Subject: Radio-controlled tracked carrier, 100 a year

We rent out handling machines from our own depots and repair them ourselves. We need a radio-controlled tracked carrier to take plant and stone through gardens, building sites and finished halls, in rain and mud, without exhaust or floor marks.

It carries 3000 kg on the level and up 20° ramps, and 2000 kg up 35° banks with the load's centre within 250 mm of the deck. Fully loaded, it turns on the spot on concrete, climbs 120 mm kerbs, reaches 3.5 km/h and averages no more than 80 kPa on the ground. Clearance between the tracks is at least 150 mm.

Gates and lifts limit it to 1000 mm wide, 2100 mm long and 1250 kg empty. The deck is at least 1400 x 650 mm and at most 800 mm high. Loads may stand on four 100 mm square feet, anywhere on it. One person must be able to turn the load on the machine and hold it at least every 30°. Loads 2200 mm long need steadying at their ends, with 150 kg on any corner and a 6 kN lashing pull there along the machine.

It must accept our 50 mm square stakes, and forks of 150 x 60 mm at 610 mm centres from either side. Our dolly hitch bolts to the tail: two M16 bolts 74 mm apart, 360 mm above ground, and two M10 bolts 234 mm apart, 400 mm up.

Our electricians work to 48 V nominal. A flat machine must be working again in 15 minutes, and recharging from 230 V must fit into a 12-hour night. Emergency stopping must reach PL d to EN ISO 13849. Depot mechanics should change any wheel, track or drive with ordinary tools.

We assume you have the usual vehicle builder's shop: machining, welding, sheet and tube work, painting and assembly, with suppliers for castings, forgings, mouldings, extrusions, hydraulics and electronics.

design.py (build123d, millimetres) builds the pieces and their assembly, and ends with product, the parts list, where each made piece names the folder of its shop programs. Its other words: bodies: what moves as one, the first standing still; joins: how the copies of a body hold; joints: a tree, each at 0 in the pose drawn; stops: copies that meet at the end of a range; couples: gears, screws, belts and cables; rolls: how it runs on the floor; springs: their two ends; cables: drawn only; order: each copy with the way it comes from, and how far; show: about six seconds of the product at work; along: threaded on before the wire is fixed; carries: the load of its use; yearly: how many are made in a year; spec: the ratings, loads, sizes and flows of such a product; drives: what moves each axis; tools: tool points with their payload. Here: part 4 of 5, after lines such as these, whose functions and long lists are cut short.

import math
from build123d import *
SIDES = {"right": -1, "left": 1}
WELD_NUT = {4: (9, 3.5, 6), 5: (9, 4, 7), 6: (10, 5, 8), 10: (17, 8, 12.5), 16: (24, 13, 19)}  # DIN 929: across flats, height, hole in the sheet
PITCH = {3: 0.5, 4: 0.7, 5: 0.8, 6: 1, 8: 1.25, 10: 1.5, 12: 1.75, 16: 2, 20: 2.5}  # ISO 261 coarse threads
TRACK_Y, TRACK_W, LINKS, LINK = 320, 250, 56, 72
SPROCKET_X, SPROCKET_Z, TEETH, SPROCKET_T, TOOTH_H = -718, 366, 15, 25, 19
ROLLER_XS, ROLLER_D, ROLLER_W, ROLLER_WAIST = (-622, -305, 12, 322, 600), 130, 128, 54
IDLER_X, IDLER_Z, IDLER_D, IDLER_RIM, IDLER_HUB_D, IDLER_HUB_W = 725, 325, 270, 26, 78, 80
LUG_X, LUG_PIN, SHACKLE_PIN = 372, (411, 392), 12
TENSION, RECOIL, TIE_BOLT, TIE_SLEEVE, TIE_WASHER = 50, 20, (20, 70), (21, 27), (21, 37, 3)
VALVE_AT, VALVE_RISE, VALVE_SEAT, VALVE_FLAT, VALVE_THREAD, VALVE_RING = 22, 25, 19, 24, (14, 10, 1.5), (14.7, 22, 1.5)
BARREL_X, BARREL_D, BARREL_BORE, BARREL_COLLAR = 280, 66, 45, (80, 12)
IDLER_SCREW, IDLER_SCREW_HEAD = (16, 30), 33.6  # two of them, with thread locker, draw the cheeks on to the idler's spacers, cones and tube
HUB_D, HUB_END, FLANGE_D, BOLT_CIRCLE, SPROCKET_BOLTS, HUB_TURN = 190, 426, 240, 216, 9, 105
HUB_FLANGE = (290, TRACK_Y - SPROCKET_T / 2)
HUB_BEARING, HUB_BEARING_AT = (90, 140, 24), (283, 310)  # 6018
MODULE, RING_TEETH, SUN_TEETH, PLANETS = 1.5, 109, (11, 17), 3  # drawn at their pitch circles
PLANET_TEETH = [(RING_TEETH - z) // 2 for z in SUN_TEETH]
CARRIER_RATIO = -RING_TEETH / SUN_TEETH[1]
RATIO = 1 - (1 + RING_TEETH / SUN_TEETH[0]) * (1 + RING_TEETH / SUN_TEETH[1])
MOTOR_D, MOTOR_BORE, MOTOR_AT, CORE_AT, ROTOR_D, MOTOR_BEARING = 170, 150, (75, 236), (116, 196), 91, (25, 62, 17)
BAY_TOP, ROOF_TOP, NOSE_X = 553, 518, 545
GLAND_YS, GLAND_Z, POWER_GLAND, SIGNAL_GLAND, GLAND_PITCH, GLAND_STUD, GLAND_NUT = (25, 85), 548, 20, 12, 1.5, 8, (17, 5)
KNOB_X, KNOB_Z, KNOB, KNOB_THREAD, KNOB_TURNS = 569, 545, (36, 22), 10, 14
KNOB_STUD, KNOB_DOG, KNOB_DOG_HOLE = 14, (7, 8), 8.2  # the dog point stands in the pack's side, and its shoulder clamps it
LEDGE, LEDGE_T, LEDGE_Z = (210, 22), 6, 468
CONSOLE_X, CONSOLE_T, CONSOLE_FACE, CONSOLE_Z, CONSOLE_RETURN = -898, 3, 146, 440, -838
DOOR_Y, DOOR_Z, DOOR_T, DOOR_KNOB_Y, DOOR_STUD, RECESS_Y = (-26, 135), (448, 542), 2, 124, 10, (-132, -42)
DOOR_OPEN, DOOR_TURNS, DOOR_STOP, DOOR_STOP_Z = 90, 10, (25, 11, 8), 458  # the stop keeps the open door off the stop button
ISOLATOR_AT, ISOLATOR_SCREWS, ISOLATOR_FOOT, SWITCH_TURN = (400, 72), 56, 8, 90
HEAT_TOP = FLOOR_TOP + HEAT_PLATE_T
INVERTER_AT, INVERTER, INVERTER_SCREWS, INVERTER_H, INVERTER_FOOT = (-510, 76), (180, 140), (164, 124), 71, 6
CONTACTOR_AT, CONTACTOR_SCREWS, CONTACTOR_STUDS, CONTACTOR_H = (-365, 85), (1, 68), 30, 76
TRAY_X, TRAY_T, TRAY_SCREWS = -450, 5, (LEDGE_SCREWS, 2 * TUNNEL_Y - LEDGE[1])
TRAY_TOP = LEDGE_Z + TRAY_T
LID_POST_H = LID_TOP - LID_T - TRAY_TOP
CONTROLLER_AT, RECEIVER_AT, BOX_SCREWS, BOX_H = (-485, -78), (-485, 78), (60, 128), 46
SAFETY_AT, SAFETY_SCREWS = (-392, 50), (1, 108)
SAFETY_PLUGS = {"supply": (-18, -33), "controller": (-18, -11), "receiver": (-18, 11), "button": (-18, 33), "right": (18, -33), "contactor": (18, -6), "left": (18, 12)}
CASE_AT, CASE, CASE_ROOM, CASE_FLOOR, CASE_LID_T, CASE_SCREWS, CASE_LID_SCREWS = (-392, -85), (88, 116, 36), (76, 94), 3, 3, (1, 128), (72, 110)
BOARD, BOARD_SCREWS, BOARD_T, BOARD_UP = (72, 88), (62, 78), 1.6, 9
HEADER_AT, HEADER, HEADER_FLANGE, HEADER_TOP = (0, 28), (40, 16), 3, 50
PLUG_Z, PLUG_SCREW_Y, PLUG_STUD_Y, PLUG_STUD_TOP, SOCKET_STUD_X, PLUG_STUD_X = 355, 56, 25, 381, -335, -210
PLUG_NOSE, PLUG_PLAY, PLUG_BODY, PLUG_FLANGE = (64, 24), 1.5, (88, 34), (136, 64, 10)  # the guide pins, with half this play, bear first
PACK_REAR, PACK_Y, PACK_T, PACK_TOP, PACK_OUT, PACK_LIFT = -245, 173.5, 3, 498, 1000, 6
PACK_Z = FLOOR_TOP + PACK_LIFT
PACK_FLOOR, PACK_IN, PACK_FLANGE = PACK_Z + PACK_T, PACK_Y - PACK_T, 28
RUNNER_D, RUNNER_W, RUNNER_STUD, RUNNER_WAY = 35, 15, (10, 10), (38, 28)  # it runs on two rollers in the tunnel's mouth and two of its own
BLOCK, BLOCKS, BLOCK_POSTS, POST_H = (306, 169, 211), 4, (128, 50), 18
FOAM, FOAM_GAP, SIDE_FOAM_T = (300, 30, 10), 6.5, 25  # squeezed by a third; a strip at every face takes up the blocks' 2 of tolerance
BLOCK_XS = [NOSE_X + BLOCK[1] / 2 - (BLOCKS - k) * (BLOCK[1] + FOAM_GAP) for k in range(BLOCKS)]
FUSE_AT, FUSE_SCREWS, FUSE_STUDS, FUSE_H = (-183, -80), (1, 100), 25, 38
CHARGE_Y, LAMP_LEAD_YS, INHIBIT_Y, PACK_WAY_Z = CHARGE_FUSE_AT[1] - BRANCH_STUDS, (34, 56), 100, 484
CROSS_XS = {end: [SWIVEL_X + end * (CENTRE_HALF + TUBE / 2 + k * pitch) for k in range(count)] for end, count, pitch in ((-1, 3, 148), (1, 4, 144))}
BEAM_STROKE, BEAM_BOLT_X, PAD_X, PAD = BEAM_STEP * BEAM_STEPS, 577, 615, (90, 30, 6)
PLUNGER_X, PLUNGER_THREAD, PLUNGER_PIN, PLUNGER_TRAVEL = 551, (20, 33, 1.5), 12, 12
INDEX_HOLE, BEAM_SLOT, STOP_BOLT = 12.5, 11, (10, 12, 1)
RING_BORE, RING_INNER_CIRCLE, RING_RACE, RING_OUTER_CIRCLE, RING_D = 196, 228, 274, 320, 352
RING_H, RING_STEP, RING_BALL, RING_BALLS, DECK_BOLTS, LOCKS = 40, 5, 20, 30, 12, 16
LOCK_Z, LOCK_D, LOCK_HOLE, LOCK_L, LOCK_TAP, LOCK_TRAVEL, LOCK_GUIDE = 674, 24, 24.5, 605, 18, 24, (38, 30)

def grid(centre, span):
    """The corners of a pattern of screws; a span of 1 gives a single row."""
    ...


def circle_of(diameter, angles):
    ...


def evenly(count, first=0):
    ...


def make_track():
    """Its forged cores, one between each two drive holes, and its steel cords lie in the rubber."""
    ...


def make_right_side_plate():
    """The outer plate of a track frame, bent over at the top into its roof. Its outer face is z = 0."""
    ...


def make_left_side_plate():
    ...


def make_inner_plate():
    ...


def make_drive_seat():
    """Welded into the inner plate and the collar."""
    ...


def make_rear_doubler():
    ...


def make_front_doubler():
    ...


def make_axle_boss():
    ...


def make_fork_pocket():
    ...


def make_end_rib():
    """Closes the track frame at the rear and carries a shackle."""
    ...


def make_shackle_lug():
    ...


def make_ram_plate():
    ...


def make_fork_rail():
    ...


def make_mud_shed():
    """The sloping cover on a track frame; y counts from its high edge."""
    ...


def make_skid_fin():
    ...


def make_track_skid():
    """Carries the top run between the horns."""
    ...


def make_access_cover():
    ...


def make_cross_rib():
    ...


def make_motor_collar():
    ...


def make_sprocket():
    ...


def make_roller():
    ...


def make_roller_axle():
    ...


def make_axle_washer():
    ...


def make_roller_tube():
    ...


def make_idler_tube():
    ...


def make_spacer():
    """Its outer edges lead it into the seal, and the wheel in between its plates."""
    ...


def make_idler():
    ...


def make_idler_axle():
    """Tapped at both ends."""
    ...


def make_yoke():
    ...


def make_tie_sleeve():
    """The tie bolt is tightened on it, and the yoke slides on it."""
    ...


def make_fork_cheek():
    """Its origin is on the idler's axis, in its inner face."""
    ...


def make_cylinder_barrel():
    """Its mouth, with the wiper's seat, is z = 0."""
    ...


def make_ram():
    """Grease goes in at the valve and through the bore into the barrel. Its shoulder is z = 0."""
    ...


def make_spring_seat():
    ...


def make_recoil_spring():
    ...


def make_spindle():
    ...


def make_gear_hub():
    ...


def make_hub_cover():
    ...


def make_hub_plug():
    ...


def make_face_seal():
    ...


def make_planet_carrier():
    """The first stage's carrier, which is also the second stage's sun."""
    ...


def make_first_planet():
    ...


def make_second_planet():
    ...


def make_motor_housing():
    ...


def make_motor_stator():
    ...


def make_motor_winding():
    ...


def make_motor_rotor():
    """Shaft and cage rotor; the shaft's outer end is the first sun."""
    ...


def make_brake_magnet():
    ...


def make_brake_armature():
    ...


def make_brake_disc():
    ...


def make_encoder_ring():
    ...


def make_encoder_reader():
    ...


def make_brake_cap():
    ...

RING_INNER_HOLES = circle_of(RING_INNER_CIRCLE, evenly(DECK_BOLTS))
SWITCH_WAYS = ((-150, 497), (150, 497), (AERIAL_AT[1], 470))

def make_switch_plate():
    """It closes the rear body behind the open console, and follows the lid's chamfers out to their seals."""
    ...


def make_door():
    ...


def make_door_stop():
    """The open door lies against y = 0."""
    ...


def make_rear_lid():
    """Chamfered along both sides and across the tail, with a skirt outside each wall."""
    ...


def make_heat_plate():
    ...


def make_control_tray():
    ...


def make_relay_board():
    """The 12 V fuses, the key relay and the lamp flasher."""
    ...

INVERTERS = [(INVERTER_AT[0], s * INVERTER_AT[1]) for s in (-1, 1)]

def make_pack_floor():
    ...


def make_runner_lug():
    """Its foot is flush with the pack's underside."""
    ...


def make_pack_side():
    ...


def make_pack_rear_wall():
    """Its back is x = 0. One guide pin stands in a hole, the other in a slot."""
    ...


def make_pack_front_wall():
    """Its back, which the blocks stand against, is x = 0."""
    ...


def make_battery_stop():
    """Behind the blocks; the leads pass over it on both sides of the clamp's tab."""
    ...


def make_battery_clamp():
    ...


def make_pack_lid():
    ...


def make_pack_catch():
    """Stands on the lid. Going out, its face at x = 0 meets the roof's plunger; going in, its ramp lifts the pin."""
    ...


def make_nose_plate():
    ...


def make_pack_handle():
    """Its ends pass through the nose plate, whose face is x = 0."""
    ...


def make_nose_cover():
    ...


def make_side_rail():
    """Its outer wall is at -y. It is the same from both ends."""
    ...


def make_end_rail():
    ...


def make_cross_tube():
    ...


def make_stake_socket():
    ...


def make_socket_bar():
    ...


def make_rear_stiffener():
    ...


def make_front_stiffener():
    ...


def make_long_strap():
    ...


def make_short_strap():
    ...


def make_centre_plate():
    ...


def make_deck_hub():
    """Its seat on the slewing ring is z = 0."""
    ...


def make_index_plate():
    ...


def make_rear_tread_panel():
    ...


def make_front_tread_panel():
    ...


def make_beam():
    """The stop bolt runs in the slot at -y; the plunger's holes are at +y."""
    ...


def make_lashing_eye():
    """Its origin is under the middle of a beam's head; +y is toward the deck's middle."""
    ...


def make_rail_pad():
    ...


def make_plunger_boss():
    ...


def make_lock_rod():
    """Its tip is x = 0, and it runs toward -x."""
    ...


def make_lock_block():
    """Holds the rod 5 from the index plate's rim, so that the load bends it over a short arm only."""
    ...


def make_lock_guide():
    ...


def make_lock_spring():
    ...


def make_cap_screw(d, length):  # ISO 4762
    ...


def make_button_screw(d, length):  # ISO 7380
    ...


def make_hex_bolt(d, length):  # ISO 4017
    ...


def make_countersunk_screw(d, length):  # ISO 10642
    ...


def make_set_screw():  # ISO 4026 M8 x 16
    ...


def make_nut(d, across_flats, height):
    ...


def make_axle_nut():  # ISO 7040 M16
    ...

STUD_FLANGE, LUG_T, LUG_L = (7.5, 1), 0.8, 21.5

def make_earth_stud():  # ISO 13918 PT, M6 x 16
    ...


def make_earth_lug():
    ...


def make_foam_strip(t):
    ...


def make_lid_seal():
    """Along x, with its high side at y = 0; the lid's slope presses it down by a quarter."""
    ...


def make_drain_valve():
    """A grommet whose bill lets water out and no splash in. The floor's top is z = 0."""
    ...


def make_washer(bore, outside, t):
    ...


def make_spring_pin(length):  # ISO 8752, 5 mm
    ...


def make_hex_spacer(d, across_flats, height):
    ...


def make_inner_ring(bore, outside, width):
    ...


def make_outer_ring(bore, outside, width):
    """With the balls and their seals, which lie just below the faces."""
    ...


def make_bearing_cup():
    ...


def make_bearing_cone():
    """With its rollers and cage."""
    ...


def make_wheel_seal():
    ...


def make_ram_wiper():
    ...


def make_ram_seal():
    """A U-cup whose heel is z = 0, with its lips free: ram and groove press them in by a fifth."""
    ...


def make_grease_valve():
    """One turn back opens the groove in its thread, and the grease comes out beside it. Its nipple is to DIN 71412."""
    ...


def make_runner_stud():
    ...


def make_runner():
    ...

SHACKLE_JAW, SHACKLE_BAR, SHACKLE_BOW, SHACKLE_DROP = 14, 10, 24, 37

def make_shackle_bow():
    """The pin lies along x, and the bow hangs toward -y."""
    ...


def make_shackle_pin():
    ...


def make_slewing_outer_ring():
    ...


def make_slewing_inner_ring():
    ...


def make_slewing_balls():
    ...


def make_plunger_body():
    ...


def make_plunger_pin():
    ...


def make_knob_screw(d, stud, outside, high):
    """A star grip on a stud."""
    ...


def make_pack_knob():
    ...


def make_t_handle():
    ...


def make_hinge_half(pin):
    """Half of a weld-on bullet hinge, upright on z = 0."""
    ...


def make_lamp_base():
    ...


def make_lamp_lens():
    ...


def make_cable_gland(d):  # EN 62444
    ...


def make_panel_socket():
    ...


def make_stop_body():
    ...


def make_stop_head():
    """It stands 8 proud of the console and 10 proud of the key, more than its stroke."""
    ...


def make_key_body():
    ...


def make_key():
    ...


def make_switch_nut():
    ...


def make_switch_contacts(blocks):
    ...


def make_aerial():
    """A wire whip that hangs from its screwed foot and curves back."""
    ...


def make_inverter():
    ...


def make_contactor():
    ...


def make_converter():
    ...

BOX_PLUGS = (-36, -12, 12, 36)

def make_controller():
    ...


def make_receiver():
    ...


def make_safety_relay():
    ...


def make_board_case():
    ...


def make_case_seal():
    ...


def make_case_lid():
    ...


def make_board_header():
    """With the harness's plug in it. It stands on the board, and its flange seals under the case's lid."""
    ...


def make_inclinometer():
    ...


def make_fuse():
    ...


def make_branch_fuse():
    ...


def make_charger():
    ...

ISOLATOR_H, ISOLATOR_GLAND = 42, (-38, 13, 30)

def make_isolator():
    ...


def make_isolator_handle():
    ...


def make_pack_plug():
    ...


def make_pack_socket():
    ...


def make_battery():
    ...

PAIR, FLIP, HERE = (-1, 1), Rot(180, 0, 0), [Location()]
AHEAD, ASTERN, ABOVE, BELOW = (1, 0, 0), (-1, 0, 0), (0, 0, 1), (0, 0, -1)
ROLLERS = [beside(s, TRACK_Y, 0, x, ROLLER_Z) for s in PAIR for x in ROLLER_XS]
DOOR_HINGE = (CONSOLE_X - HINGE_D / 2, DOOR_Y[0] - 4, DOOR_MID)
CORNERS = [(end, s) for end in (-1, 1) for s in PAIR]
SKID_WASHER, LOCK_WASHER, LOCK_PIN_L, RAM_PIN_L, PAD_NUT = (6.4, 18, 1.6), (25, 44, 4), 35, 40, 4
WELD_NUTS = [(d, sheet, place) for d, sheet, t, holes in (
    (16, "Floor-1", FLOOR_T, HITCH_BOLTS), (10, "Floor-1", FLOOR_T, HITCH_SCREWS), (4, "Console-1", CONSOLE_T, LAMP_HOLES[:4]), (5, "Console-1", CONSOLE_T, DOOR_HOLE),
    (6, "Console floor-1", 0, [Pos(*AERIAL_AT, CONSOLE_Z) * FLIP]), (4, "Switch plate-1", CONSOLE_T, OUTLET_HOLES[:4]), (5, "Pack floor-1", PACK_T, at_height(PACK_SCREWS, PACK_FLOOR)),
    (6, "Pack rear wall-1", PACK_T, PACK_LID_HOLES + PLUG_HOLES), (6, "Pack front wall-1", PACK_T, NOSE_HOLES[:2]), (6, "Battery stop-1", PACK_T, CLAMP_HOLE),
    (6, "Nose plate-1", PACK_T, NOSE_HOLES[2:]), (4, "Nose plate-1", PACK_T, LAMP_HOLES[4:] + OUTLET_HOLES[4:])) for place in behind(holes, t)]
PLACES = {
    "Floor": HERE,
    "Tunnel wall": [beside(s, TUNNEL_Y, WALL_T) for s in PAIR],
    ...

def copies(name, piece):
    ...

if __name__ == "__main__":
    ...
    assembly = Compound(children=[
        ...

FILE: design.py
        *copies("Switch plate", make_switch_plate()),  # Switch plate
        *copies("Door stop", make_door_stop()),  # Door stop
        *copies("Motor collar", make_motor_collar()),  # Motor collar
        *copies("Cross rib", make_cross_rib()),  # Cross rib
        *copies("Inner plate", make_inner_plate()),  # Inner plate
        *copies("Drive seat", make_drive_seat()),  # Drive seat
        *copies("Fork pocket", make_fork_pocket()),  # Fork pocket
        *copies("End rib", make_end_rib()),  # End rib
        *copies("Ram plate", make_ram_plate()),  # Ram plate
        *copies("Fork rail", make_fork_rail()),  # Fork rail
        *copies("Right side plate", make_right_side_plate()),  # Right side plate
        *copies("Left side plate", make_left_side_plate()),  # Left side plate
        *copies("Rear doubler", make_rear_doubler()),  # Rear doubler
        *copies("Front doubler", make_front_doubler()),  # Front doubler
        *copies("Axle boss", make_axle_boss()),  # Axle boss
        *copies("Shackle lug", make_shackle_lug()),  # Shackle lug
        *copies("Skid fin", make_skid_fin()),  # Skid fin
        *copies("Mud shed", make_mud_shed()),  # Mud shed
        *copies("Track skid", make_track_skid()),  # Track skid
        *copies("Skid washer", make_washer(*SKID_WASHER)),  # Skid washer
        *copies("Skid screw", make_cap_screw(6, 25)),  # Skid screw
        *copies("Access cover", make_access_cover()),  # Access cover
        *copies("Cover screw", make_button_screw(6, 10)),  # Cover screw
        *copies("Shackle bow", make_shackle_bow()),  # Shackle bow
        *copies("Shackle pin", make_shackle_pin()),  # Shackle pin
        *copies("Track", make_track()),  # Track
        *copies("Roller", make_roller()),  # Roller
        *copies("Roller tube", make_roller_tube()),  # Roller tube
        *copies("Roller axle", make_roller_axle()),  # Roller axle
        *copies("Axle washer", make_axle_washer()),  # Axle washer
        *copies("Axle nut", make_axle_nut()),  # Axle nut
        *copies("Bearing inner ring", make_bearing_cone()),  # Bearing inner ring
        *copies("Bearing outer ring", make_bearing_cup()),  # Bearing outer ring
        *copies("Wheel seal", make_wheel_seal()),  # Wheel seal
        *copies("Spacer", make_spacer()),  # Spacer
        *copies("Idler", make_idler()),  # Idler
        *copies("Idler tube", make_idler_tube()),  # Idler tube
        *copies("Idler axle", make_idler_axle()),  # Idler axle
        *copies("Fork cheek", make_fork_cheek()),  # Fork cheek
        *copies("Idler screw", make_countersunk_screw(*IDLER_SCREW)),  # Idler screw
        *copies("Yoke", make_yoke()),  # Yoke
        *copies("Tie sleeve", make_tie_sleeve()),  # Tie sleeve
        *copies("Tie washer", make_washer(*TIE_WASHER)),  # Tie washer
        *copies("Tie bolt", make_hex_bolt(*TIE_BOLT)),  # Tie bolt
        *copies("Recoil spring", make_recoil_spring()),  # Recoil spring
        *copies("Spring seat", make_spring_seat()),  # Spring seat
        *copies("Cylinder barrel", make_cylinder_barrel()),  # Cylinder barrel
        *copies("Ram", make_ram()),  # Ram
        *copies("Ram seal", make_ram_seal()),  # Ram seal
        *copies("Ram wiper", make_ram_wiper()),  # Ram wiper
        *copies("Ram pin", make_spring_pin(RAM_PIN_L)),  # Ram pin
        *copies("Valve seal", make_washer(*VALVE_RING)),  # Valve seal
        *copies("Grease valve", make_grease_valve()),  # Grease valve
        *copies("Spindle", make_spindle()),  # Spindle
        *copies("Face seal", make_face_seal()),  # Face seal
        *copies("Planet carrier", make_planet_carrier()),  # Planet carrier
        *copies("Motor housing", make_motor_housing()),  # Motor housing
        *copies("Motor stator", make_motor_stator()),  # Motor stator
        *copies("Motor rotor", make_motor_rotor()),  # Motor rotor
        *copies("Brake magnet", make_brake_magnet()),  # Brake magnet
        *copies("Brake armature", make_brake_armature()),  # Brake armature
        *copies("Brake disc", make_brake_disc()),  # Brake disc
        *copies("Encoder ring", make_encoder_ring()),  # Encoder ring
        *copies("Encoder reader", make_encoder_reader()),  # Encoder reader
        *copies("Brake cap", make_brake_cap()),  # Brake cap
        *copies("Gear hub", make_gear_hub()),  # Gear hub
        *copies("Hub cover", make_hub_cover()),  # Hub cover
        *copies("Hub plug", make_hub_plug()),  # Hub plug
        *copies("Hub bearing inner ring", make_inner_ring(*HUB_BEARING)),  # Hub bearing inner ring
        *copies("Hub bearing outer ring", make_outer_ring(*HUB_BEARING)),  # Hub bearing outer ring
        *copies("First planet", make_first_planet()),  # First planet
        *copies("Second planet", make_second_planet()),  # Second planet
        *copies("Motor winding", make_motor_winding()),  # Motor winding
        *copies("Motor bearing inner ring", make_inner_ring(*MOTOR_BEARING)),  # Motor bearing inner ring
        *copies("Motor bearing outer ring", make_outer_ring(*MOTOR_BEARING)),  # Motor bearing outer ring
        *copies("Drive bolt", make_cap_screw(12, 35)),  # Drive bolt
        *copies("Sprocket", make_sprocket()),  # Sprocket
        *copies("Sprocket screw", make_cap_screw(10, 40)),  # Sprocket screw
        *copies("Drain valve", make_drain_valve()),  # Drain valve
        *copies("Heat plate", make_heat_plate()),  # Heat plate
        *copies("Heat plate screw", make_cap_screw(6, 14)),  # Heat plate screw
        *copies("Inverter", make_inverter()),  # Inverter
        *copies("Inverter screw", make_cap_screw(6, 20)),  # Inverter screw
        *copies("Main contactor", make_contactor()),  # Main contactor
        *copies("Converter", make_converter()),  # Converter
        *copies("Converter fuse", make_branch_fuse()),  # Converter fuse
        *copies("Power screw", make_cap_screw(5, 10)),  # Power screw
        *copies("Control tray", make_control_tray()),  # Control tray
        *copies("Tray screw", make_cap_screw(6, 12)),  # Tray screw
        *copies("Lid post", make_hex_spacer(6, 10, LID_POST_H)),  # Lid post
        *copies("Post screw", make_cap_screw(6, 14)),  # Post screw
        *copies("Controller", make_controller()),  # Controller
        *copies("Receiver", make_receiver()),  # Receiver
        *copies("Safety relay", make_safety_relay()),  # Safety relay
        *copies("Inclinometer", make_inclinometer()),  # Inclinometer
        *copies("Control screw", make_cap_screw(5, 10)),  # Control screw
        *copies("Board case", make_board_case()),  # Board case
        *copies("Relay board", make_relay_board()),  # Relay board
        *copies("Board header", make_board_header()),  # Board header
        *copies("Board screw", make_cap_screw(3, 6)),  # Board screw
        *copies("Case seal", make_case_seal()),  # Case seal
        *copies("Case lid", make_case_lid()),  # Case lid
        *copies("Case screw", make_cap_screw(3, 8)),  # Case screw
        *copies("Pack socket", make_pack_socket()),  # Pack socket
        *copies("Socket screw", make_cap_screw(6, 16)),  # Socket screw
        *copies("Power gland", make_cable_gland(POWER_GLAND)),  # Power gland
        *copies("Signal gland", make_cable_gland(SIGNAL_GLAND)),  # Signal gland
        *copies("Gland nut", make_nut(SIGNAL_GLAND, *GLAND_NUT)),  # Gland nut
        *copies("Isolator", make_isolator()),  # Isolator
        *copies("Isolator handle", make_isolator_handle()),  # Isolator handle
        *copies("Isolator screw", make_cap_screw(6, 14)),  # Isolator screw
        *copies("Stop button body", make_stop_body()),  # Stop button body
        *copies("Stop button head", make_stop_head()),  # Stop button head
        *copies("Stop button nut", make_switch_nut()),  # Stop button nut
        *copies("Stop button contacts", make_switch_contacts(2)),  # Stop button contacts
        *copies("Key switch body", make_key_body()),  # Key switch body
        *copies("Key", make_key()),  # Key
        *copies("Key switch nut", make_switch_nut()),  # Key switch nut
        *copies("Key switch contacts", make_switch_contacts(1)),  # Key switch contacts
        *copies("Power outlet", make_panel_socket()),  # Power outlet
        *copies("Service socket", make_panel_socket()),  # Service socket
        *copies("Mains inlet", make_panel_socket()),  # Mains inlet
        *copies("Outlet screw", make_button_screw(4, 10)),  # Outlet screw
        *copies("Lamp base", make_lamp_base()),  # Lamp base
        *copies("Lamp lens", make_lamp_lens()),  # Lamp lens
        *copies("Lamp screw", make_button_screw(4, 16)),  # Lamp screw
        *copies("Aerial", make_aerial()),  # Aerial
        *copies("Door", make_door()),  # Door
        *copies("Hinge pin half", make_hinge_half(True)),  # Hinge pin half
        *copies("Hinge socket half", make_hinge_half(False)),  # Hinge socket half
        *copies("Door knob", make_knob_screw(5, DOOR_STUD, 20, 14)),  # Door knob
        *copies("Hitch bolt", make_hex_bolt(16, 20)),  # Hitch bolt
        *copies("Hitch screw", make_hex_bolt(10, 16)),  # Hitch screw
        *copies("Lid seal", make_lid_seal()),  # Lid seal
        *copies("Rear lid", make_rear_lid()),  # Rear lid
        *copies("Lid screw", make_button_screw(6, 12)),  # Lid screw
        *copies("Runner stud", make_runner_stud()),  # Runner stud
        *copies("Runner", make_runner()),  # Runner
        *copies("Runner lug", make_runner_lug()),  # Runner lug
        *copies("Pack floor", make_pack_floor()),  # Pack floor
        *copies("Pack side", make_pack_side()),  # Pack side
        *copies("Pack rear wall", make_pack_rear_wall()),  # Pack rear wall
        *copies("Pack front wall", make_pack_front_wall()),  # Pack front wall
        *copies("Battery stop", make_battery_stop()),  # Battery stop
        *copies("Nose plate", make_nose_plate()),  # Nose plate
        *copies("Pack handle", make_pack_handle()),  # Pack handle
        *copies("Battery", make_battery()),  # Battery
        *copies("Foam strip", make_foam_strip(FOAM[2])),  # Foam strip
        *copies("Side foam", make_foam_strip(SIDE_FOAM_T)),  # Side foam
        *copies("Battery clamp", make_battery_clamp()),  # Battery clamp
        *copies("Clamp screw", make_cap_screw(6, 20)),  # Clamp screw
        *copies("Charge fuse", make_branch_fuse()),  # Charge fuse
        *copies("Earth stud", make_earth_stud()),  # Earth stud
        *copies("Earth lug", make_earth_lug()),  # Earth lug
        *copies("Earth nut", make_nut(6, 10, 5.2)),  # Earth nut
        *copies("Main fuse", make_fuse()),  # Main fuse
        *copies("Charger", make_charger()),  # Charger
        *copies("Pack screw", make_cap_screw(5, 12)),  # Pack screw
        *copies("Pack plug", make_pack_plug()),  # Pack plug
        *copies("Plug screw", make_button_screw(6, 20)),  # Plug screw
        *copies("Pack lid", make_pack_lid()),  # Pack lid
        *copies("Pack catch", make_pack_catch()),  # Pack catch
        *copies("Pack lid screw", make_button_screw(6, 12)),  # Pack lid screw
        *copies("Nose cover", make_nose_cover()),  # Nose cover
        *copies("Nose cover screw", make_button_screw(6, 12)),  # Nose cover screw
        *copies("Pack knob", make_pack_knob()),  # Pack knob
        *copies("Slewing outer ring", make_slewing_outer_ring()),  # Slewing outer ring
        *copies("Slewing balls", make_slewing_balls()),  # Slewing balls
        *copies("Slewing inner ring", make_slewing_inner_ring()),  # Slewing inner ring
        *copies("Index plate", make_index_plate()),  # Index plate
        *copies("Ring bolt", make_cap_screw(12, 70)),  # Ring bolt
        *copies("Deck hub", make_deck_hub()),  # Deck hub
        *copies("Centre plate", make_centre_plate()),  # Centre plate
        *copies("Deck bolt", make_cap_screw(12, 65)),  # Deck bolt
        *copies("Side rail", make_side_rail()),  # Side rail
        *copies("End rail", make_end_rail()),  # End rail
        *copies("Cross tube", make_cross_tube()),  # Cross tube
        *copies("Stake socket", make_stake_socket()),  # Stake socket
        *copies("Socket bar", make_socket_bar()),  # Socket bar
        *copies("Rear stiffener", make_rear_stiffener()),  # Rear stiffener
        *copies("Front stiffener", make_front_stiffener()),  # Front stiffener
        *copies("Long strap", make_long_strap()),  # Long strap
        *copies("Short strap", make_short_strap()),  # Short strap
        *copies("Rail pad", make_rail_pad()),  # Rail pad
        *copies("Pad screw", make_set_screw()),  # Pad screw
        *copies("Pad nut", make_nut(8, 13, PAD_NUT)),  # Pad nut
        *copies("Rear tread panel", make_rear_tread_panel()),  # Rear tread panel
        *copies("Front tread panel", make_front_tread_panel()),  # Front tread panel
        *copies("Panel screw", make_countersunk_screw(4, 10)),  # Panel screw
        *copies("Beam", make_beam()),  # Beam
        *copies("Lashing eye", make_lashing_eye()),  # Lashing eye
        *copies("Stop bolt", make_hex_bolt(*STOP_BOLT[:2])),  # Stop bolt
        *copies("Plunger body", make_plunger_body()),  # Plunger body
        *copies("Plunger pin", make_plunger_pin()),  # Plunger pin
        *copies("Plunger boss", make_plunger_boss()),  # Plunger boss
        *copies("Lock block", make_lock_block()),  # Lock block
        *copies("Lock guide", make_lock_guide()),  # Lock guide
        *copies("Lock rod", make_lock_rod()),  # Lock rod
        *copies("Lock spring", make_lock_spring()),  # Lock spring
        *copies("Lock washer", make_washer(*LOCK_WASHER)),  # Lock washer
        *copies("Lock pin", make_spring_pin(LOCK_PIN_L)),  # Lock pin
        *copies("Lock handle", make_t_handle()),  # Lock handle
    ])


# ---------------------------------------------------------------- the product

def each(*names):
    return [f"{name}-{k + 1}" for name in names for k in range(len(PLACES[name]))]


def share(k, parts, *names):
    """The copies that belong to the k-th of so many like assemblies."""
    return [copy for name in names for n in [len(PLACES[name]) // parts] for copy in each(name)[k * n:k * n + n]]


def of_side(s, *names):
    return share(PAIR.index(s), 2, *names)


def of_wheel(k, *names):
    """The bearings' rings, seals and spacers of the k-th wheel: ten rollers, then two idlers."""
    return share(k, len(ROLLERS) + 2, *names)


def nuts_on(*sheets):
    """The weld nuts of these sheets, each with the way that it faces."""
    return {f"Weld nut M{d}-{k + 1}": Plane(place).z_dir for d in WELD_NUT for k, (_, sheet, place) in enumerate(n for n in WELD_NUTS if n[0] == d) if sheet in sheets}


def origin(copy):
    name, number = copy.rsplit("-", 1)
    return [round(v, 3) for v in PLACES[name][int(number) - 1].position]


def made(material, finish, *names):
    return {name: {"folder": name.lower().replace(" ", "_"), "material": material, "finish": finish} for name in names}


def standard(code, *names):
    return {name: {"bought": code, "finish": "zinc steel"} for name in names}


def bought(name, material, finish, grams, *threads):
    return {"bought": name, "material": material, "finish": finish, "grams": grams, **({"threads": list(threads)} if threads else {})}


def thread(male, d, start, end, pitch=None):
    return {"male": male, "d": d, "pitch": pitch or PITCH[d], "from": list(start), "to": list(end)}


def tapped(d, points, low, high):
    return [thread(False, d, (x, y, high), (x, y, low)) for x, y in points]


STEEL, SHEET, BLACK, RED = "structural steel S355", "mild steel S235", "#17171a paint", "#d3161f paint"
WHEEL_DRIVE = "electric wheel drive: AC motor 48 V 5.3 kW IP67, 25 N m to 2000 rpm, 5200 rpm at most, with 32 N m spring brake and encoder, planetary reducer 80:1"
RUBBER_TRACK = f"non-marking rubber track {TRACK_W} x {LINK} x {LINKS}, with steel cores and cords"
WHEEL_BEARING = "taper roller bearing 30205, 25 x 52 x 16.25"
SLEWING_RING = f"four-point ball slewing ring {RING_D} x {RING_BORE} x {RING_H + RING_STEP}, ungeared, sealed"
STOP_SWITCH = "emergency stop button for a 22 mm hole, twist release, 2 NC, IP65"
KEY_SELECTOR = "key switch for a 22 mm hole, on and off, 1 NO, IP65"
PLUNGER = "index plunger M20x1.5, pin 12, travel 12, with rest position"
RUNNER = "sealed ball-bearing roller 35 x 12 on a stud M10 x 10, 3 kN"
BULLET_HINGE = "steel weld-on hinge, 10 x 40"
MARKER_LAMP = "amber LED marker lamp 12 V 1.5 W, IP67"
ISOLATOR = "battery isolator switch 48 V 300 A, IP67"
SWITCH_THREAD = (22, (0, 0, -0.5), (0, 0, -13), 1.5)
SWITCH_NUT = (22, (0, 0, -CONSOLE_T), (0, 0, -CONSOLE_T - 5), 1.5)
SHACKLE_THREAD = (SHACKLE_PIN, (-SHACKLE_JAW / 2, 0, 0), (-SHACKLE_JAW / 2 - SHACKLE_BAR, 0, 0))

TUNNEL_PLATES = ("Floor", "Tunnel wall", "Bulkhead", "Roof", "Vent stack", "Pedestal front", "Bridge", "Ledge", "Motor collar", "Cross rib")
FRAME_PLATES = ("Inner plate", "Drive seat", "Fork pocket", "End rib", "Ram plate", "Fork rail", "Right side plate", "Left side plate", "Rear doubler", "Front doubler", "Axle boss",
                "Shackle lug", "Skid fin", "Mud shed")
DECK_PLATES = ("Deck hub", "Centre plate", "Side rail", "End rail", "Cross tube", "Socket bar", "Rear stiffener", "Front stiffener", "Long strap", "Short strap", "Rail pad",
               "Lock block", "Lock guide")
PACK_PLATES = ("Pack floor", "Pack side", "Pack rear wall", "Pack front wall", "Battery stop", "Nose plate", "Pack handle")

DRIVE_PARTS = {
    "Spindle": bought(WHEEL_DRIVE, "ductile iron", BLACK, 10500),
    "Gear hub": bought(WHEEL_DRIVE, "alloy steel 42CrMo4", BLACK, 12000, *tapped(10, circle_of(BOLT_CIRCLE, evenly(SPROCKET_BOLTS)), *HUB_FLANGE)),
    "Hub cover": bought(WHEEL_DRIVE, "ductile iron", BLACK, 2500),
    "Hub plug": bought(WHEEL_DRIVE, "steel", "blackened steel", 28),
    "Face seal": bought(WHEEL_DRIVE, "cast iron", "steel", 560),
    "Hub bearing inner ring": bought(WHEEL_DRIVE, "bearing steel 100Cr6", "steel", 420),
    "Hub bearing outer ring": bought(WHEEL_DRIVE, "bearing steel 100Cr6", "steel", 730),
    "Planet carrier": bought(WHEEL_DRIVE, "case-hardening steel 16MnCr5", "steel", 1560),
    "First planet": bought(WHEEL_DRIVE, "case-hardening steel 16MnCr5", "steel", 600),
    "Second planet": bought(WHEEL_DRIVE, "case-hardening steel 16MnCr5", "steel", 850),
    "Motor housing": bought(WHEEL_DRIVE, "aluminium", "aluminium", 4900),
    "Motor stator": bought(WHEEL_DRIVE, "electrical steel", "dark grey steel", 6700),
    "Motor winding": bought(WHEEL_DRIVE, "copper", "copper", 900),
    "Motor rotor": bought(WHEEL_DRIVE, "steel", "steel", 5200),
    "Motor bearing inner ring": bought(WHEEL_DRIVE, "bearing steel 100Cr6", "steel", 70),
    "Motor bearing outer ring": bought(WHEEL_DRIVE, "bearing steel 100Cr6", "steel", 160),
    "Brake magnet": bought(WHEEL_DRIVE, "steel", "zinc steel", 3900),
    "Brake armature": bought(WHEEL_DRIVE, "steel", "blackened steel", 880),
    "Brake disc": bought(WHEEL_DRIVE, "aluminium, with friction linings", "brown plastic", 300),
    "Encoder ring": bought(WHEEL_DRIVE, "ferrite", "dark grey plastic", 110),
    "Encoder reader": bought(WHEEL_DRIVE, "PA6", "black plastic", 20),
    "Brake cap": bought(WHEEL_DRIVE, "aluminium", "aluminium", 450),
}

PIECES = {
    **made(STEEL, BLACK, *TUNNEL_PLATES, *FRAME_PLATES, *DECK_PLATES, "Stake socket", "Plunger boss", "Beam", "Lashing eye", "Yoke", "Fork cheek", "Spring seat"),
    **made(SHEET, BLACK, "Console", "Console floor", "Corner cap", "Switch plate", "Door", "Door stop", "Access cover", *PACK_PLATES, "Runner lug", "Pack lid", "Pack catch"),
    **made(STEEL, "#9a9da0 paint", "Centre plate"),
    **made(SHEET, RED, "Rear lid", "Nose cover"),
    **made(SHEET, "zinc steel", "Control tray", "Battery clamp", "Roller tube", "Idler tube"),
    **made("stainless steel 303", "stainless steel", "Spacer"),
    **made(STEEL, "zinc steel", "Axle washer", "Tie sleeve"),
    **made(STEEL, BLACK, "Guide pin"),
    **made("wear steel 450 HB", BLACK, "Sprocket", "Index plate"),
    **made("alloy steel 42CrMo4", "zinc steel", "Roller axle", "Idler axle", "Lock rod"),  # bar as sold, quenched and tempered
    **made("steel C45", "zinc steel", "Cylinder barrel"),
    **made("steel C45", "chrome", "Ram"),
    **made("ductile iron", BLACK, "Idler", "Roller"),
    **made("spring steel", BLACK, "Recoil spring", "Lock spring"),  # the recoil spring is of hot-coiled 61SiCr7
    **made("acetal (POM)", "black plastic", "Track skid"),
    **made("aluminium 5052-H32", "aluminium", "Heat plate", "Rear tread panel", "Front tread panel"),
    **made("FR4", "green plastic", "Relay board"),
    **DRIVE_PARTS,
    "Track": bought(RUBBER_TRACK, "rubber", "#b4b0a8 rubber", 66000),
    "Bearing inner ring": bought(WHEEL_BEARING, "bearing steel 100Cr6", "steel", 100),
    "Bearing outer ring": bought(WHEEL_BEARING, "bearing steel 100Cr6", "steel", 50),
    "Wheel seal": bought("rotary shaft seal 35 x 52 x 7, type AS, nbr", "rubber", "black rubber", 18),
    "Slewing outer ring": bought(SLEWING_RING, "alloy steel 42CrMo4", BLACK, 9900),
    "Slewing balls": bought(SLEWING_RING, "bearing steel 100Cr6", "steel", 1100),
    "Slewing inner ring": bought(SLEWING_RING, "alloy steel 42CrMo4", BLACK, 7200, *tapped(12, RING_INNER_HOLES, RING_STEP, RING_STEP + RING_H)),
    "Shackle bow": bought("bow shackle 10 mm, galvanised, WLL 1 t", "steel", "zinc steel", 140, thread(False, *SHACKLE_THREAD)),
    "Shackle pin": bought("shackle screw pin M12, galvanised", "steel", "zinc steel", 50, thread(True, *SHACKLE_THREAD)),
    "Skid washer": bought("large or penny washer ISO7093 M6, 18 x 1.6, zinc steel", "steel", "zinc steel", 2.8),
    **{name: bought(f"cable gland M{d} x 1.5, cable {grips} mm, nylon, IP68", "PA6", "black plastic", grams, thread(True, d, (0, 0, 0), (0, 0, -GLAND_STUD), GLAND_PITCH))
       for name, d, grips, grams in (("Power gland", POWER_GLAND, "7 to 13", 9), ("Signal gland", SIGNAL_GLAND, "3 to 6.5", 3))},
    **{f"Weld nut M{d}": bought(f"hexagon weld nut DIN 929 M{d}", "steel", BLACK, grams, thread(False, d, (0, 0, WELD_NUT[d][1]), (0, 0, -0.6)))
       for d, grams in ((4, 1.2), (5, 1.7), (6, 2.5), (10, 9.6), (16, 28.5))},
    "Gland nut": bought("lock nut M12 x 1.5 for a cable gland, nylon", "PA6", "black plastic", 1, thread(False, SIGNAL_GLAND, (0, 0, GLAND_NUT[1]), (0, 0, 0), GLAND_PITCH)),
    "Stop bolt": bought("hexagon screw with fine thread ISO 8676 M10 x 1 x 12", "steel", "zinc steel", 19, thread(True, STOP_BOLT[0], (0, 0, 0), (0, 0, -STOP_BOLT[1]), STOP_BOLT[2])),
    "Idler screw": bought("countersunk socket screw ISO 10642 M16 x 30, 10.9, zinc flake", "steel", "zinc steel", 62,
                          thread(True, IDLER_SCREW[0], (0, 0, (IDLER_SCREW[0] - IDLER_SCREW_HEAD) / 2), (0, 0, -IDLER_SCREW[1]))),
    "Lid post": bought(f"hexagon spacer M6 x {LID_POST_H}, female both ends, zinc steel", "steel", "zinc steel", 52, *tapped(6, [(0, 0)], 0, 14), *tapped(6, [(0, 0)], LID_POST_H - 14, LID_POST_H)),
    "Earth stud": bought("weld stud M6 x 16, ISO 13918 PT, steel 4.8, copper plated", "steel", "copper", 3.2, thread(True, 6, (0, 0, STUD_FLANGE[1]), (0, 0, 16))),
    "Earth lug": bought("insulated ring lug M6 for 1.5 to 2.5 mm2", "copper, tinned", "tin", 1.2),
    "Foam strip": bought("self-adhesive EPDM foam strip 300 x 30 x 10", "foam", "black rubber", 11),
    "Side foam": bought("self-adhesive EPDM foam strip 300 x 30 x 25", "foam", "black rubber", 27),
    "Drain valve": bought("duckbill drain grommet for a 10 hole in 6 plate", "rubber EPDM", "black rubber", 1),
    "Lid seal": bought("self-adhesive EPDM foam seal, wedge profile 6.5 x 13, 590 long", "foam", "black rubber", 5),
    "Grease valve": bought("track adjuster's fill and bleed valve M14 x 1.5, with check ball and grease nipple, 400 bar", "steel", "zinc steel", 46,
                           thread(True, VALVE_THREAD[0], (0, 0, 0), (0, 0, -VALVE_THREAD[1]), VALVE_THREAD[2])),
    "Valve seal": bought("bonded seal M14, 14.7 x 22 x 1.5, nitrile, 400 bar", "steel", "zinc steel", 2),
    "Ram seal": bought("hydraulic rod seal 45 x 55 x 7, polyurethane u-cup, 400 bar", "polyurethane rubber, 93 shore a", "blue rubber", 5.3),
    "Ram wiper": bought("metal-cased rod wiper 45 x 55 x 7, nbr", "rubber", "black rubber", 12),
    "Runner stud": bought(RUNNER, "steel", "zinc steel", 24, thread(True, RUNNER_STUD[0], (0, 0, 0), (0, 0, -RUNNER_STUD[1]))),
    "Runner": bought(RUNNER, "bearing steel 100Cr6", "steel", 66),
    "Ram pin": bought(f"slotted spring pin ISO 8752 5 x {RAM_PIN_L}", "spring steel", "blackened steel", 4),
    "Lock pin": bought(f"slotted spring pin ISO 8752 5 x {LOCK_PIN_L}", "spring steel", "blackened steel", 3),
    "Lock handle": bought("T-handle 76 with stud M8 x 14", "PA6", "black plastic", 45, thread(True, 8, (0, 0, 0), (0, 0, -14))),
    "Pack knob": bought(f"star knob {KNOB[0]} with stud M{KNOB_THREAD}, dog point and locking patch", "PA6", "black plastic", 32, thread(True, KNOB_THREAD, (0, 0, 0), (0, 0, -KNOB_STUD))),
    "Door knob": bought(f"star knob 20 with stud M5 x {DOOR_STUD}", "PA6", "black plastic", 6, thread(True, 5, (0, 0, 0), (0, 0, -DOOR_STUD))),
    "Plunger body": bought(PLUNGER, "zinc steel", "zinc steel", 66, thread(True, PLUNGER_THREAD[0], (0, 0, -1), (0, 0, -PLUNGER_THREAD[1]), PLUNGER_THREAD[2])),
    "Plunger pin": bought(PLUNGER, "steel pin, blackened, with a pa6 knob", "black plastic", 66),
    "Hinge pin half": bought(BULLET_HINGE, "steel", BLACK, 14),
    "Hinge socket half": bought(BULLET_HINGE, "steel", BLACK, 9),
    "Board case": bought("board case 116 x 88 x 36 with flanges and brass M3 inserts, IP67", "PC", "grey plastic", 150, *tapped(3, grid((0, 0), BOARD_SCREWS), 2, BOARD_UP),
                         *tapped(3, grid((0, 0), CASE_LID_SCREWS), CASE[2] - 8, CASE[2])),
    "Case seal": bought("silicone seal 2 x 2 of the board case", "silicone", "white rubber", 1.6),
    "Case lid": bought("lid of the board case, with the header's opening", "PC", "grey plastic", 34),
    "Board header": bought("sealed 14-way board header with flange gasket and keyed plug, 17 A a pin, IP67", "PBT-GF30", "black plastic", 38),
    "Stop button body": bought(STOP_SWITCH, "PA6", "yellow plastic", 14, thread(True, *SWITCH_THREAD)),
    "Stop button head": bought(STOP_SWITCH, "PA6", "red plastic", 14),
    "Stop button nut": bought(STOP_SWITCH, "PA6", "grey plastic", 4, thread(False, *SWITCH_NUT)),
    "Stop button contacts": bought(STOP_SWITCH, "PA6", "grey plastic", 28),
    "Key switch body": bought(KEY_SELECTOR, "PA6", "black plastic", 12, thread(True, *SWITCH_THREAD)),

    "Key": bought(KEY_SELECTOR, "zinc alloy", "chrome", 11),
    "Key switch nut": bought(KEY_SELECTOR, "PA6", "grey plastic", 2.5, thread(False, *SWITCH_NUT)),
    "Key switch contacts": bought(KEY_SELECTOR, "PA6", "grey plastic", 20),
    "Lamp base": bought(MARKER_LAMP, "PC", "clear", 25),
    "Lamp lens": bought(MARKER_LAMP, "PC", "#f29a12 plastic", 14),
    "Power outlet": bought("panel socket 12 V 5 A with cap, IP67", "PA6", "black plastic", 35),
    "Service socket": bought("panel socket, 4 poles, for CAN diagnosis, with cap, IP67", "PA6", "black plastic", 35),
    "Mains inlet": bought("mains inlet 230 V 10 A, earthed, with cap, IP67", "PA6", "black plastic", 40),
    "Aerial": bought("whip aerial 433 MHz with M6 foot", "stainless steel", "black plastic", 20, thread(True, 6, (0, 0, 0), (0, 0, 8))),
    "Isolator": bought(ISOLATOR, "PA6", "red plastic", 260),
    "Isolator handle": bought(ISOLATOR, "PA6", "red plastic", 40),
    "Inverter": bought("AC traction inverter 48 V 275 A with CAN, two-channel safe torque off, separately fed brake output and encoder input, IP65", "aluminium", "dark grey plastic", 1700),
    "Main contactor": bought("sealed main contactor 48 V 300 A with pre-charge and mirror contact, coil 12 V 8 W", "PA6", "grey plastic", 650),
    "Converter": bought("DC-DC converter 48 V to 12 V, 150 W, fused, IP67", "aluminium", "aluminium", 420),
    "Controller": bought("vehicle controller 12 V 5 W with two CAN buses, IP67", "aluminium", "black plastic", 520),
    "Receiver": bought("radio remote control receiver 433 MHz, 12 V 3 W, with CAN, two stop relays and a start relay, IP67", "PA6", "yellow plastic", 480),
    "Safety relay": bought("two-channel safety relay 12 V 3 W, PL d, monitored reset and feedback loop, 4 NO and 1 NC, 6 A, keyed plugs, IP67", "PA6", "yellow plastic", 340),
    "Inclinometer": bought("two-axis inclinometer 12 V with tilt buzzer, CAN, IP67", "PA6", "black plastic", 90),
    "Battery": bought("AGM lead traction battery block 12 V 100 Ah, with capped terminals", "ABS", "dark grey plastic", 30000),
    "Main fuse": bought("ANL fuse 300 A 80 V in its covered holder", "PA6", "black plastic", 160),
    "Charge fuse": bought("MIDI fuse 30 A 80 V in its covered holder", "PA6", "black plastic", 45),
    "Converter fuse": bought("blade fuse 7.5 A 80 V in its covered holder", "PA6", "black plastic", 40),
    "Charger": bought("sealed battery charger 110 to 230 V, 48 V 13 A, fused, with thermal cut-out and drive-inhibit contact", "aluminium", "aluminium", 3000),
    **{f"Pack {half}": bought(f"blind-mate battery {half} 48 V 320 A with four pilots; the contacts float {PLUG_PLAY} mm", "PA6", "grey plastic", 380) for half in ("plug", "socket")},
    **standard("ISO4017 M10x16", "Hitch screw"),
    **standard("ISO4017 M16x20", "Hitch bolt"),
    **standard("ISO4017 M20x70", "Tie bolt"),
    **standard("ISO4026 M8x16", "Pad screw"),
    **standard("ISO4032 M6", "Earth nut"),
    **standard("ISO4035 M8", "Pad nut"),
    **standard("ISO4762 M3x6", "Board screw"),
    **standard("ISO4762 M3x8", "Case screw"),
    **standard("ISO4762 M5x10", "Power screw", "Control screw"),
    **standard("ISO4762 M5x12", "Pack screw"),
    **standard("ISO4762 M6x12", "Tray screw"),
    **standard("ISO4762 M6x14", "Post screw", "Heat plate screw", "Isolator screw"),
    **standard("ISO4762 M6x16", "Socket screw"),
    **standard("ISO4762 M6x20", "Clamp screw", "Inverter screw"),
    **standard("ISO4762 M6x25", "Skid screw"),
    **standard("ISO4762 M10x40", "Sprocket screw"),
    **standard("ISO4762 M12x35", "Drive bolt"),
    **standard("ISO4762 M12x65", "Deck bolt"),
    **standard("ISO4762 M12x70", "Ring bolt"),
    **standard("ISO7089 M24", "Lock washer"),
    **standard("ISO7089 M20", "Tie washer"),
    **standard("ISO7380 M4x10", "Outlet screw"),
    **standard("ISO7380 M4x16", "Lamp screw"),
    **standard("ISO7380 M6x10", "Cover screw"),
    **standard("ISO7380 M6x12", "Lid screw", "Pack lid screw", "Nose cover screw"),
    **standard("ISO7380 M6x20", "Plug screw"),
    **standard("ISO7040 M16", "Axle nut"),
    **standard("ISO10642 M4x10", "Panel screw"),
}

SIDE_PLATE = {-1: "Right side plate-1", 1: "Left side plate-1"}
BEAM_NAMES = [f"{'rear' if end < 0 else 'front'} {'right' if s < 0 else 'left'}" for end, s in CORNERS]
RUNS_ON = len(ROLLER_XS)
BODIES, JOINS, JOINTS, STOPS, COUPLES, SPRINGS, MOTORS = {"frame": []}, [], [], [], [], [], []


def join(kind, pieces, *onto):
    JOINS.extend([piece, other, kind] for piece in pieces for other in onto)


def joint(name, kind, on, pieces, at, axis, **more):
    BODIES[name] = pieces
    JOINTS.append({"name": name, "type": kind, "on": on, "moves": name, "at": list(at), "axis": list(axis), **more})


def stop(name, at, *between):
    STOPS.append({"joint": name, "at": at, "between": list(between)})


join("weld", each("Tunnel wall"), "Floor-1", "Bulkhead-1", "Roof-1", "Pedestal front-1", "Bridge-1", "Console-1", "Console floor-1")
join("weld", ["Bulkhead-1"], "Floor-1", "Roof-1", "Bridge-1", "Ledge-3")
join("weld", ["Pedestal front-1"], "Roof-1", "Bridge-1")
join("weld", ["Console floor-1"], "Floor-1", "Console-1", "Switch plate-1")
join("weld", ["Vent stack-1", "Plunger boss-5"], "Roof-1")
join("weld", ["Switch plate-1", "Hinge pin half-1", "Door stop-1", *each("Corner cap")], "Console-1")
join("weld", ["Door-1"], "Hinge socket half-1")
join("weld", each("Guide pin"), "Bulkhead-1")
for sheet in dict.fromkeys(sheet for _, sheet, _ in WELD_NUTS):
    join("weld", nuts_on(sheet), sheet)
join("solder", ["Board header-1"], "Relay board-1")
join("snap", each("Drain valve"), "Floor-1")
JOINS += [[seal, wall, "glue"] for seal, wall in zip(each("Lid seal"), each("Tunnel wall"))]

joint("isolator", "hinge", "frame", ["Isolator handle-1"], origin("Isolator-1"), ABOVE, range=[0, SWITCH_TURN], holds_by=["Isolator handle-1", "Isolator-1"])
joint("key", "hinge", "frame", ["Key-1"], origin("Key-1"), AHEAD, range=[0, SWITCH_TURN], holds_by=["Key-1", "Key switch body-1"])

# The door over the sockets
joint("door", "hinge", "frame", ["Door-1", "Hinge socket half-1"], DOOR_HINGE, ABOVE, range=[0, DOOR_OPEN], after={"door knob": -360 * DOOR_TURNS}, holds_by=["Door knob-1", "Door-1"])
stop("door", DOOR_OPEN, "Door-1", "Door stop-1")
joint("door knob", "screw", "frame", ["Door knob-1"], origin("Door knob-1"), AHEAD, pitch=PITCH[5], range=[-360 * DOOR_TURNS, 0], comes_out=True)

for side, s in SIDES.items():
    k, across_way = PAIR.index(s), (0, 1, 0)
    wall, inner, outer, track, sprocket, hub = *of_side(s, "Tunnel wall", "Inner plate"), SIDE_PLATE[s], *of_side(s, "Track", "Sprocket", "Gear hub")
    rails, pockets = of_side(s, "Fork rail"), of_side(s, "Fork pocket")
    join("weld", [f"Ledge-{k + 1}"], wall)
    join("weld", of_side(s, "Motor collar", "Cross rib", "Fork pocket"), wall, inner)
    join("weld", of_side(s, "Drive seat"), *of_side(s, "Motor collar"))
    join("weld", [outer, *rails[:2], *of_side(s, "Drive seat", "End rib", "Ram plate", "Mud shed")], inner)
    join("weld", [*pockets, *rails[2:], *of_side(s, "End rib", "Ram plate", "Rear doubler", "Front doubler", "Axle boss", "Shackle lug", "Skid fin", "Mud shed")], outer)
    join("weld", of_side(s, "End rib"), pockets[0])
    join("weld", of_side(s, "Ram plate"), pockets[1])
    for bow, pin in zip(of_side(s, "Shackle bow"), of_side(s, "Shackle pin")):
        joint(bow.lower(), "hinge", "frame", [bow, pin], origin(bow), AHEAD, slack=True)

    drive, axis_at = f"{side} drive", (SPROCKET_X, s * TRACK_Y, SPROCKET_Z)
    rotor, carrier, cover = of_side(s, "Motor rotor", "Planet carrier", "Hub cover")
    joint(drive, "hinge", "frame", of_side(s, "Sprocket", "Sprocket screw", "Gear hub", "Hub cover", "Hub plug", "Hub bearing outer ring"), axis_at, across_way)
    joint(f"{side} rotor", "hinge", "frame", of_side(s, "Motor rotor", "Motor bearing inner ring", "Brake disc", "Encoder ring"), axis_at, across_way)
    joint(f"{side} carrier", "hinge", "frame", [carrier], axis_at, across_way)
    COUPLES.append({"follows": f"{side} rotor", "drive": drive, "ratio": round(RATIO, 3), "between": [rotor, cover], "unit": True})
    COUPLES.append({"follows": f"{side} carrier", "drive": drive, "ratio": round(CARRIER_RATIO, 3), "between": [carrier, cover], "unit": True})
    for stage, (name, on, ring_turn) in enumerate((("First planet", f"{side} carrier", 1 - CARRIER_RATIO), ("Second planet", "frame", 1))):
        for copy in of_side(s, name):
            joint(copy.lower(), "hinge", on, [copy], origin(copy), across_way)
            COUPLES.append({"follows": copy.lower(), "drive": drive, "ratio": round(ring_turn * RING_TEETH / PLANET_TEETH[stage], 3), "between": [copy, hub], "unit": True})
    MOTORS.append({"joint": drive, "by": of_side(s, "Motor stator", "Motor rotor"), "rated": 1890, "peak": 3000, "speed": 389, "brake": True})

    # The spring lets the fork give. The barrel's load is the grease behind it, which the valve's ball shuts in and its groove lets out; the grease isn't drawn
    idler, wheel, line = f"Idler-{k + 1}", len(ROLLERS) + k, (BARREL_X, s * TRACK_Y, IDLER_Z)
    barrel, ram, yoke, bolt, spring = of_side(s, "Cylinder barrel", "Ram", "Yoke", "Tie bolt", "Recoil spring")
    joint(f"{side} tension", "slide", "frame", [barrel, bolt, *of_side(s, "Spring seat", "Tie sleeve", "Tie washer", "Ram seal", "Ram wiper")], line, AHEAD, range=[-TENSION, 0], holds_by="load")
    joint(f"{side} recoil", "slide", f"{side} tension", [*of_side(s, "Yoke", "Recoil spring", "Fork cheek", "Idler screw", "Idler axle", "Idler tube"), *of_wheel(wheel, "Bearing inner ring", "Spacer")],
          line, AHEAD, range=[-RECOIL, 0])
    joint(f"{side} idler", "hinge", f"{side} recoil", [idler, *of_wheel(wheel, "Bearing outer ring", "Wheel seal")], origin(idler), across_way)
    stop(f"{side} tension", -TENSION, barrel, ram)
    stop(f"{side} recoil", -RECOIL, yoke, barrel)
    stop(f"{side} recoil", 0, yoke, *of_side(s, "Tie washer"))
    SPRINGS.append({"copy": spring, "from": [f"{side} tension", origin(spring)], "to": [f"{side} recoil", origin(yoke)]})
    COUPLES.append({"follows": f"{side} idler", "drive": drive, "between": [idler, sprocket], "belt": track})
    join("weld", of_side(s, "Fork cheek"), yoke)
    join("press", of_wheel(wheel, "Bearing outer ring", "Wheel seal"), idler)
    join("press", of_side(s, "Ram pin"), ram)
    join("press", of_side(s, "Ram wiper"), barrel)

    for wheel in range(k * RUNS_ON, (k + 1) * RUNS_ON):
        roller = f"Roller-{wheel + 1}"
        joint(roller.lower(), "hinge", "frame", [roller, *of_wheel(wheel, "Bearing outer ring", "Wheel seal")], origin(roller), across_way)
        COUPLES.append({"follows": roller.lower(), "drive": drive, "between": [roller, sprocket], "belt": track})
        join("press", of_wheel(wheel, "Bearing outer ring", "Wheel seal"), roller)

    knob = f"Pack knob-{k + 1}"
    joint(f"{side} knob", "screw", "frame", [knob], origin(knob), (0, -s, 0), pitch=PITCH[KNOB_THREAD], range=[-360 * KNOB_TURNS, 0], comes_out=True)

DECK_SOCKETS, BEAM_HEADS = each("Stake socket")[:6], each("Stake socket")[6:]
PANELS = ("Rear tread panel", "Front tread panel")
CROSS_TUBES = {-1: each("Cross tube")[:len(CROSS_XS[-1])], 1: each("Cross tube")[len(CROSS_XS[-1]):]}  # from the swivel outward
joint("swivel", "hinge", "frame", each(*DECK_PLATES, *PANELS, "Panel screw", "Slewing inner ring", "Deck bolt", "Pad screw", "Pad nut", "Stop bolt", "Lock spring") + DECK_SOCKETS
      + each("Plunger boss")[:4] + each("Plunger body")[:4], origin("Slewing inner ring-1"), ABOVE, after={"lock": LOCK_TRAVEL}, holds_by=["Lock rod-1", "Index plate-1"])
joint("lock", "slide", "swivel", each("Lock rod", "Lock washer", "Lock pin", "Lock handle"), origin("Lock rod-1"), ASTERN, range=[0, LOCK_TRAVEL])
stop("lock", 0, "Lock rod-1", "Index plate-1")
stop("lock", LOCK_TRAVEL, "Lock pin-2", "End rail-1")
SPRINGS.append({"copy": "Lock spring-1", "from": ["swivel", origin("Lock spring-1")], "to": ["lock", origin("Lock washer-1")]})
join("press", each("Lock pin"), "Lock rod-1")
join("weld", ["Centre plate-1"], "Deck hub-1", CROSS_TUBES[-1][0], CROSS_TUBES[1][0], *each("Side rail"), *DECK_SOCKETS[4:])
join("weld", each("Cross tube"), *each("Side rail"))
join("weld", each("Rear stiffener"), "End rail-1", *CROSS_TUBES[-1])
join("weld", each("Front stiffener"), "End rail-2", *CROSS_TUBES[1])
for s in PAIR:
    for piece, stiffener, tube in zip(of_side(s, "Long strap", "Short strap"), of_side(s, *2 * ["Rear stiffener"], *2 * ["Front stiffener"]),
                                      ("End rail-1", CROSS_TUBES[-1][0], CROSS_TUBES[1][0], "End rail-2")):
        join("weld", [piece], stiffener, tube)
JOINS += [[bar, socket, "weld"] for bar, socket in zip(each("Socket bar"), DECK_SOCKETS)]
join("weld", ["Lock guide-1"], "End rail-1")
join("weld", ["Lock block-1"], CROSS_TUBES[-1][0], "Centre plate-1")
for k, (name, (end, s)) in enumerate(zip(BEAM_NAMES, CORNERS)):
    rail, head = of_side(s, "Side rail")[0], BEAM_HEADS[k]
    beam, eye, pin, bolt, pad, boss = (f"{piece}-{k + 1}" for piece in ("Beam", "Lashing eye", "Plunger pin", "Stop bolt", "Rail pad", "Plunger boss"))
    join("weld", [DECK_SOCKETS[k], pad, boss], rail)
    join("weld", [DECK_SOCKETS[k]], of_side(end, "End rail")[0])
    join("weld", [beam, eye], head)
    joint(f"{name} plunger", "slide", "swivel", [pin], origin(pin), (0, -s, 0), range=[0, PLUNGER_TRAVEL])
    joint(f"{name} beam", "slide", "swivel", [beam, head, eye], origin(beam), (end, 0, 0), range=[0, BEAM_STROKE], after={f"{name} plunger": PLUNGER_TRAVEL}, holds_by=[pin, beam])
    stop(f"{name} beam", 0, beam, bolt)
    stop(f"{name} beam", BEAM_STROKE, beam, bolt)

# The battery pack rolls out as far as its catch; a lift trolley then takes it, and the plunger is drawn
PACK_GLANDS, PACK_GLAND_NUTS = (each(name)[len(SWITCH_WAYS):] for name in ("Signal gland", "Gland nut"))
joint("pack catch", "slide", "frame", ["Plunger pin-5"], origin("Plunger pin-5"), ABOVE, range=[0, PLUNGER_TRAVEL])
joint("pack", "slide", "frame",
      each(*PACK_PLATES, "Runner lug", "Battery", "Battery clamp", "Clamp screw", "Main fuse", "Charger", "Pack screw", "Pack plug", "Plug screw", "Pack lid", "Pack catch", "Pack lid screw",
           "Nose cover", "Nose cover screw", "Mains inlet", "Foam strip", "Side foam", "Charge fuse", "Earth stud", "Earth lug", "Earth nut")
      + share(1, 2, "Lamp base", "Lamp lens", "Lamp screw", "Runner stud") + share(2, 3, "Outlet screw") + list(nuts_on(*each(*PACK_PLATES))) + PACK_GLANDS + PACK_GLAND_NUTS,
      (NOSE_X, 0, PACK_Z), AHEAD, range=[0, PACK_OUT], comes_out=True, after={"pack catch": PLUNGER_TRAVEL, **{f"{side} knob": -360 * KNOB_TURNS for side in SIDES}},
      holds_by=["Pack knob-1", "Pack side-1"])
stop("pack", 0, "Pack front wall-1", "Roof-1")
for runner, on in zip(each("Runner"), ("frame", "frame", "pack", "pack")):
    joint(runner.lower(), "hinge", on, [runner], origin(runner), (0, 1, 0))
join("weld", ["Pack floor-1", *each(*PACK_PLATES[2:-1])], *each("Pack side"))
join("weld", each(*PACK_PLATES[2:-1]), "Pack floor-1")
join("weld", each("Runner lug"), "Pack floor-1")
join("weld", ["Pack handle-1"], "Nose plate-1")
join("weld", ["Pack catch-1"], "Pack lid-1")
JOINS += [[stud, sheet, "weld"] for stud, sheet in zip(each("Earth stud"), ("Pack floor-1", "Nose cover-1"))]
JOINS += [[strip, face, "glue"] for strip, face in zip(each("Foam strip"), ["Battery stop-1", *each("Battery")[:-1], "Pack front wall-1", *2 * each("Battery clamp")])]
for s in PAIR:
    join("glue", of_side(s, "Side foam"), *of_side(s, "Pack side"))


def cable(body, d, colour, *corners):
    """A lead along straight runs through corners, each corner rounded to a little over three diameters."""
    points, r = [Vector(c) for c in corners], 3.1 * d
    ways = [(b - a).normalized() for a, b in zip(points, points[1:])]
    through = [(points[0], ways[0])]
    for p, a, b in zip(points[1:], ways, ways[1:]):
        back = r * math.tan(math.radians(a.get_angle(b)) / 2)
        through += [(q, way) for q, way in ((p - a * back, a), (p + b * back, b)) if (q - through[-1][0]).length > 2]
    through.append((points[-1], ways[-1]))
    return {"d": d, "finish": f"{colour} rubber", "through": [[body, [round(v, 2) for v in p], [round(v, 4) for v in way]] for p, way in through]}


def arch(start, end, z, *by):
    """Corners of a lead that rises from one terminal to the height z, runs by (x, y) points and comes down on another."""
    return [start, *[(*p[:2], z) for p in (start, *by, end)], end]


def terminal(at, z, x=0, y=0):
    return (at[0] + x, at[1] + y, z)


def post(block, sign):
    """The plus (1) or minus (-1) post of a battery block; they count from the rear, and every second one is turned round."""
    turn = (-1) ** block
    return Vector(BLOCK_XS[block] + turn * BLOCK_POSTS[1], turn * sign * BLOCK_POSTS[0], PACK_WAY_Z)


def header_lead(k):
    """Where the k-th of eight leads leaves the board's one plug."""
    return terminal(CASE_AT, TRAY_TOP + HEADER_TOP, HEADER_AT[0] + 9 * (k // 2 - 1.5), HEADER_AT[1] + 8 * (k % 2 - 0.5))


def safety_plug(name):
    return terminal(SAFETY_AT, TRAY_TOP + BOX_H, *SAFETY_PLUGS[name])


def receiver_plug(row, k):
    return terminal(RECEIVER_AT, TRAY_TOP + BOX_H, 25 * row, BOX_PLUGS[k])


def over_the_edge(low_end, low, edge, high, high_end):
    """Corners of a lead from a terminal under the control tray, up past its edge, to one on it."""
    return [*arch(low_end, (*edge, 0), low)[:-1], *arch((*edge, 0), high_end, high)[1:]]


def controller_plug(row, k):
    return terminal(CONTROLLER_AT, TRAY_TOP + BOX_H, 25 * row, BOX_PLUGS[k])


def inverter_post(s, x, y=0):
    return terminal(of_inverter(s), HEAT_TOP + INVERTER_H, x, y)


def of_inverter(s):
    return INVERTERS[PAIR.index(s)]


POST_R, TRAY_FRONT, TRAY_BACK = Vector(10, 0, 0), TRAY_X + LEDGE[0] / 2 + 6, TRAY_X - LEDGE[0] / 2 - 6
PLUG_STUDS, SOCKET_STUDS = ({s: (x, s * PLUG_STUD_Y, PLUG_STUD_TOP) for s in (-1, 0, 1)} for x in (PLUG_STUD_X, SOCKET_STUD_X))
FUSE_IN, FUSE_OUT = (terminal(FUSE_AT, PACK_FLOOR + FUSE_H, 0, s * FUSE_STUDS) for s in PAIR)
CONTACTOR_OUT, CONTACTOR_IN = (terminal(CONTACTOR_AT, HEAT_TOP + CONTACTOR_H, s * CONTACTOR_STUDS) for s in PAIR)
GLAND_IN, GLAND_OUT = (terminal(ISOLATOR_AT, ROOF_TOP + ISOLATOR_GLAND[2], ISOLATOR_GLAND[0], s * ISOLATOR_GLAND[1]) for s in PAIR)
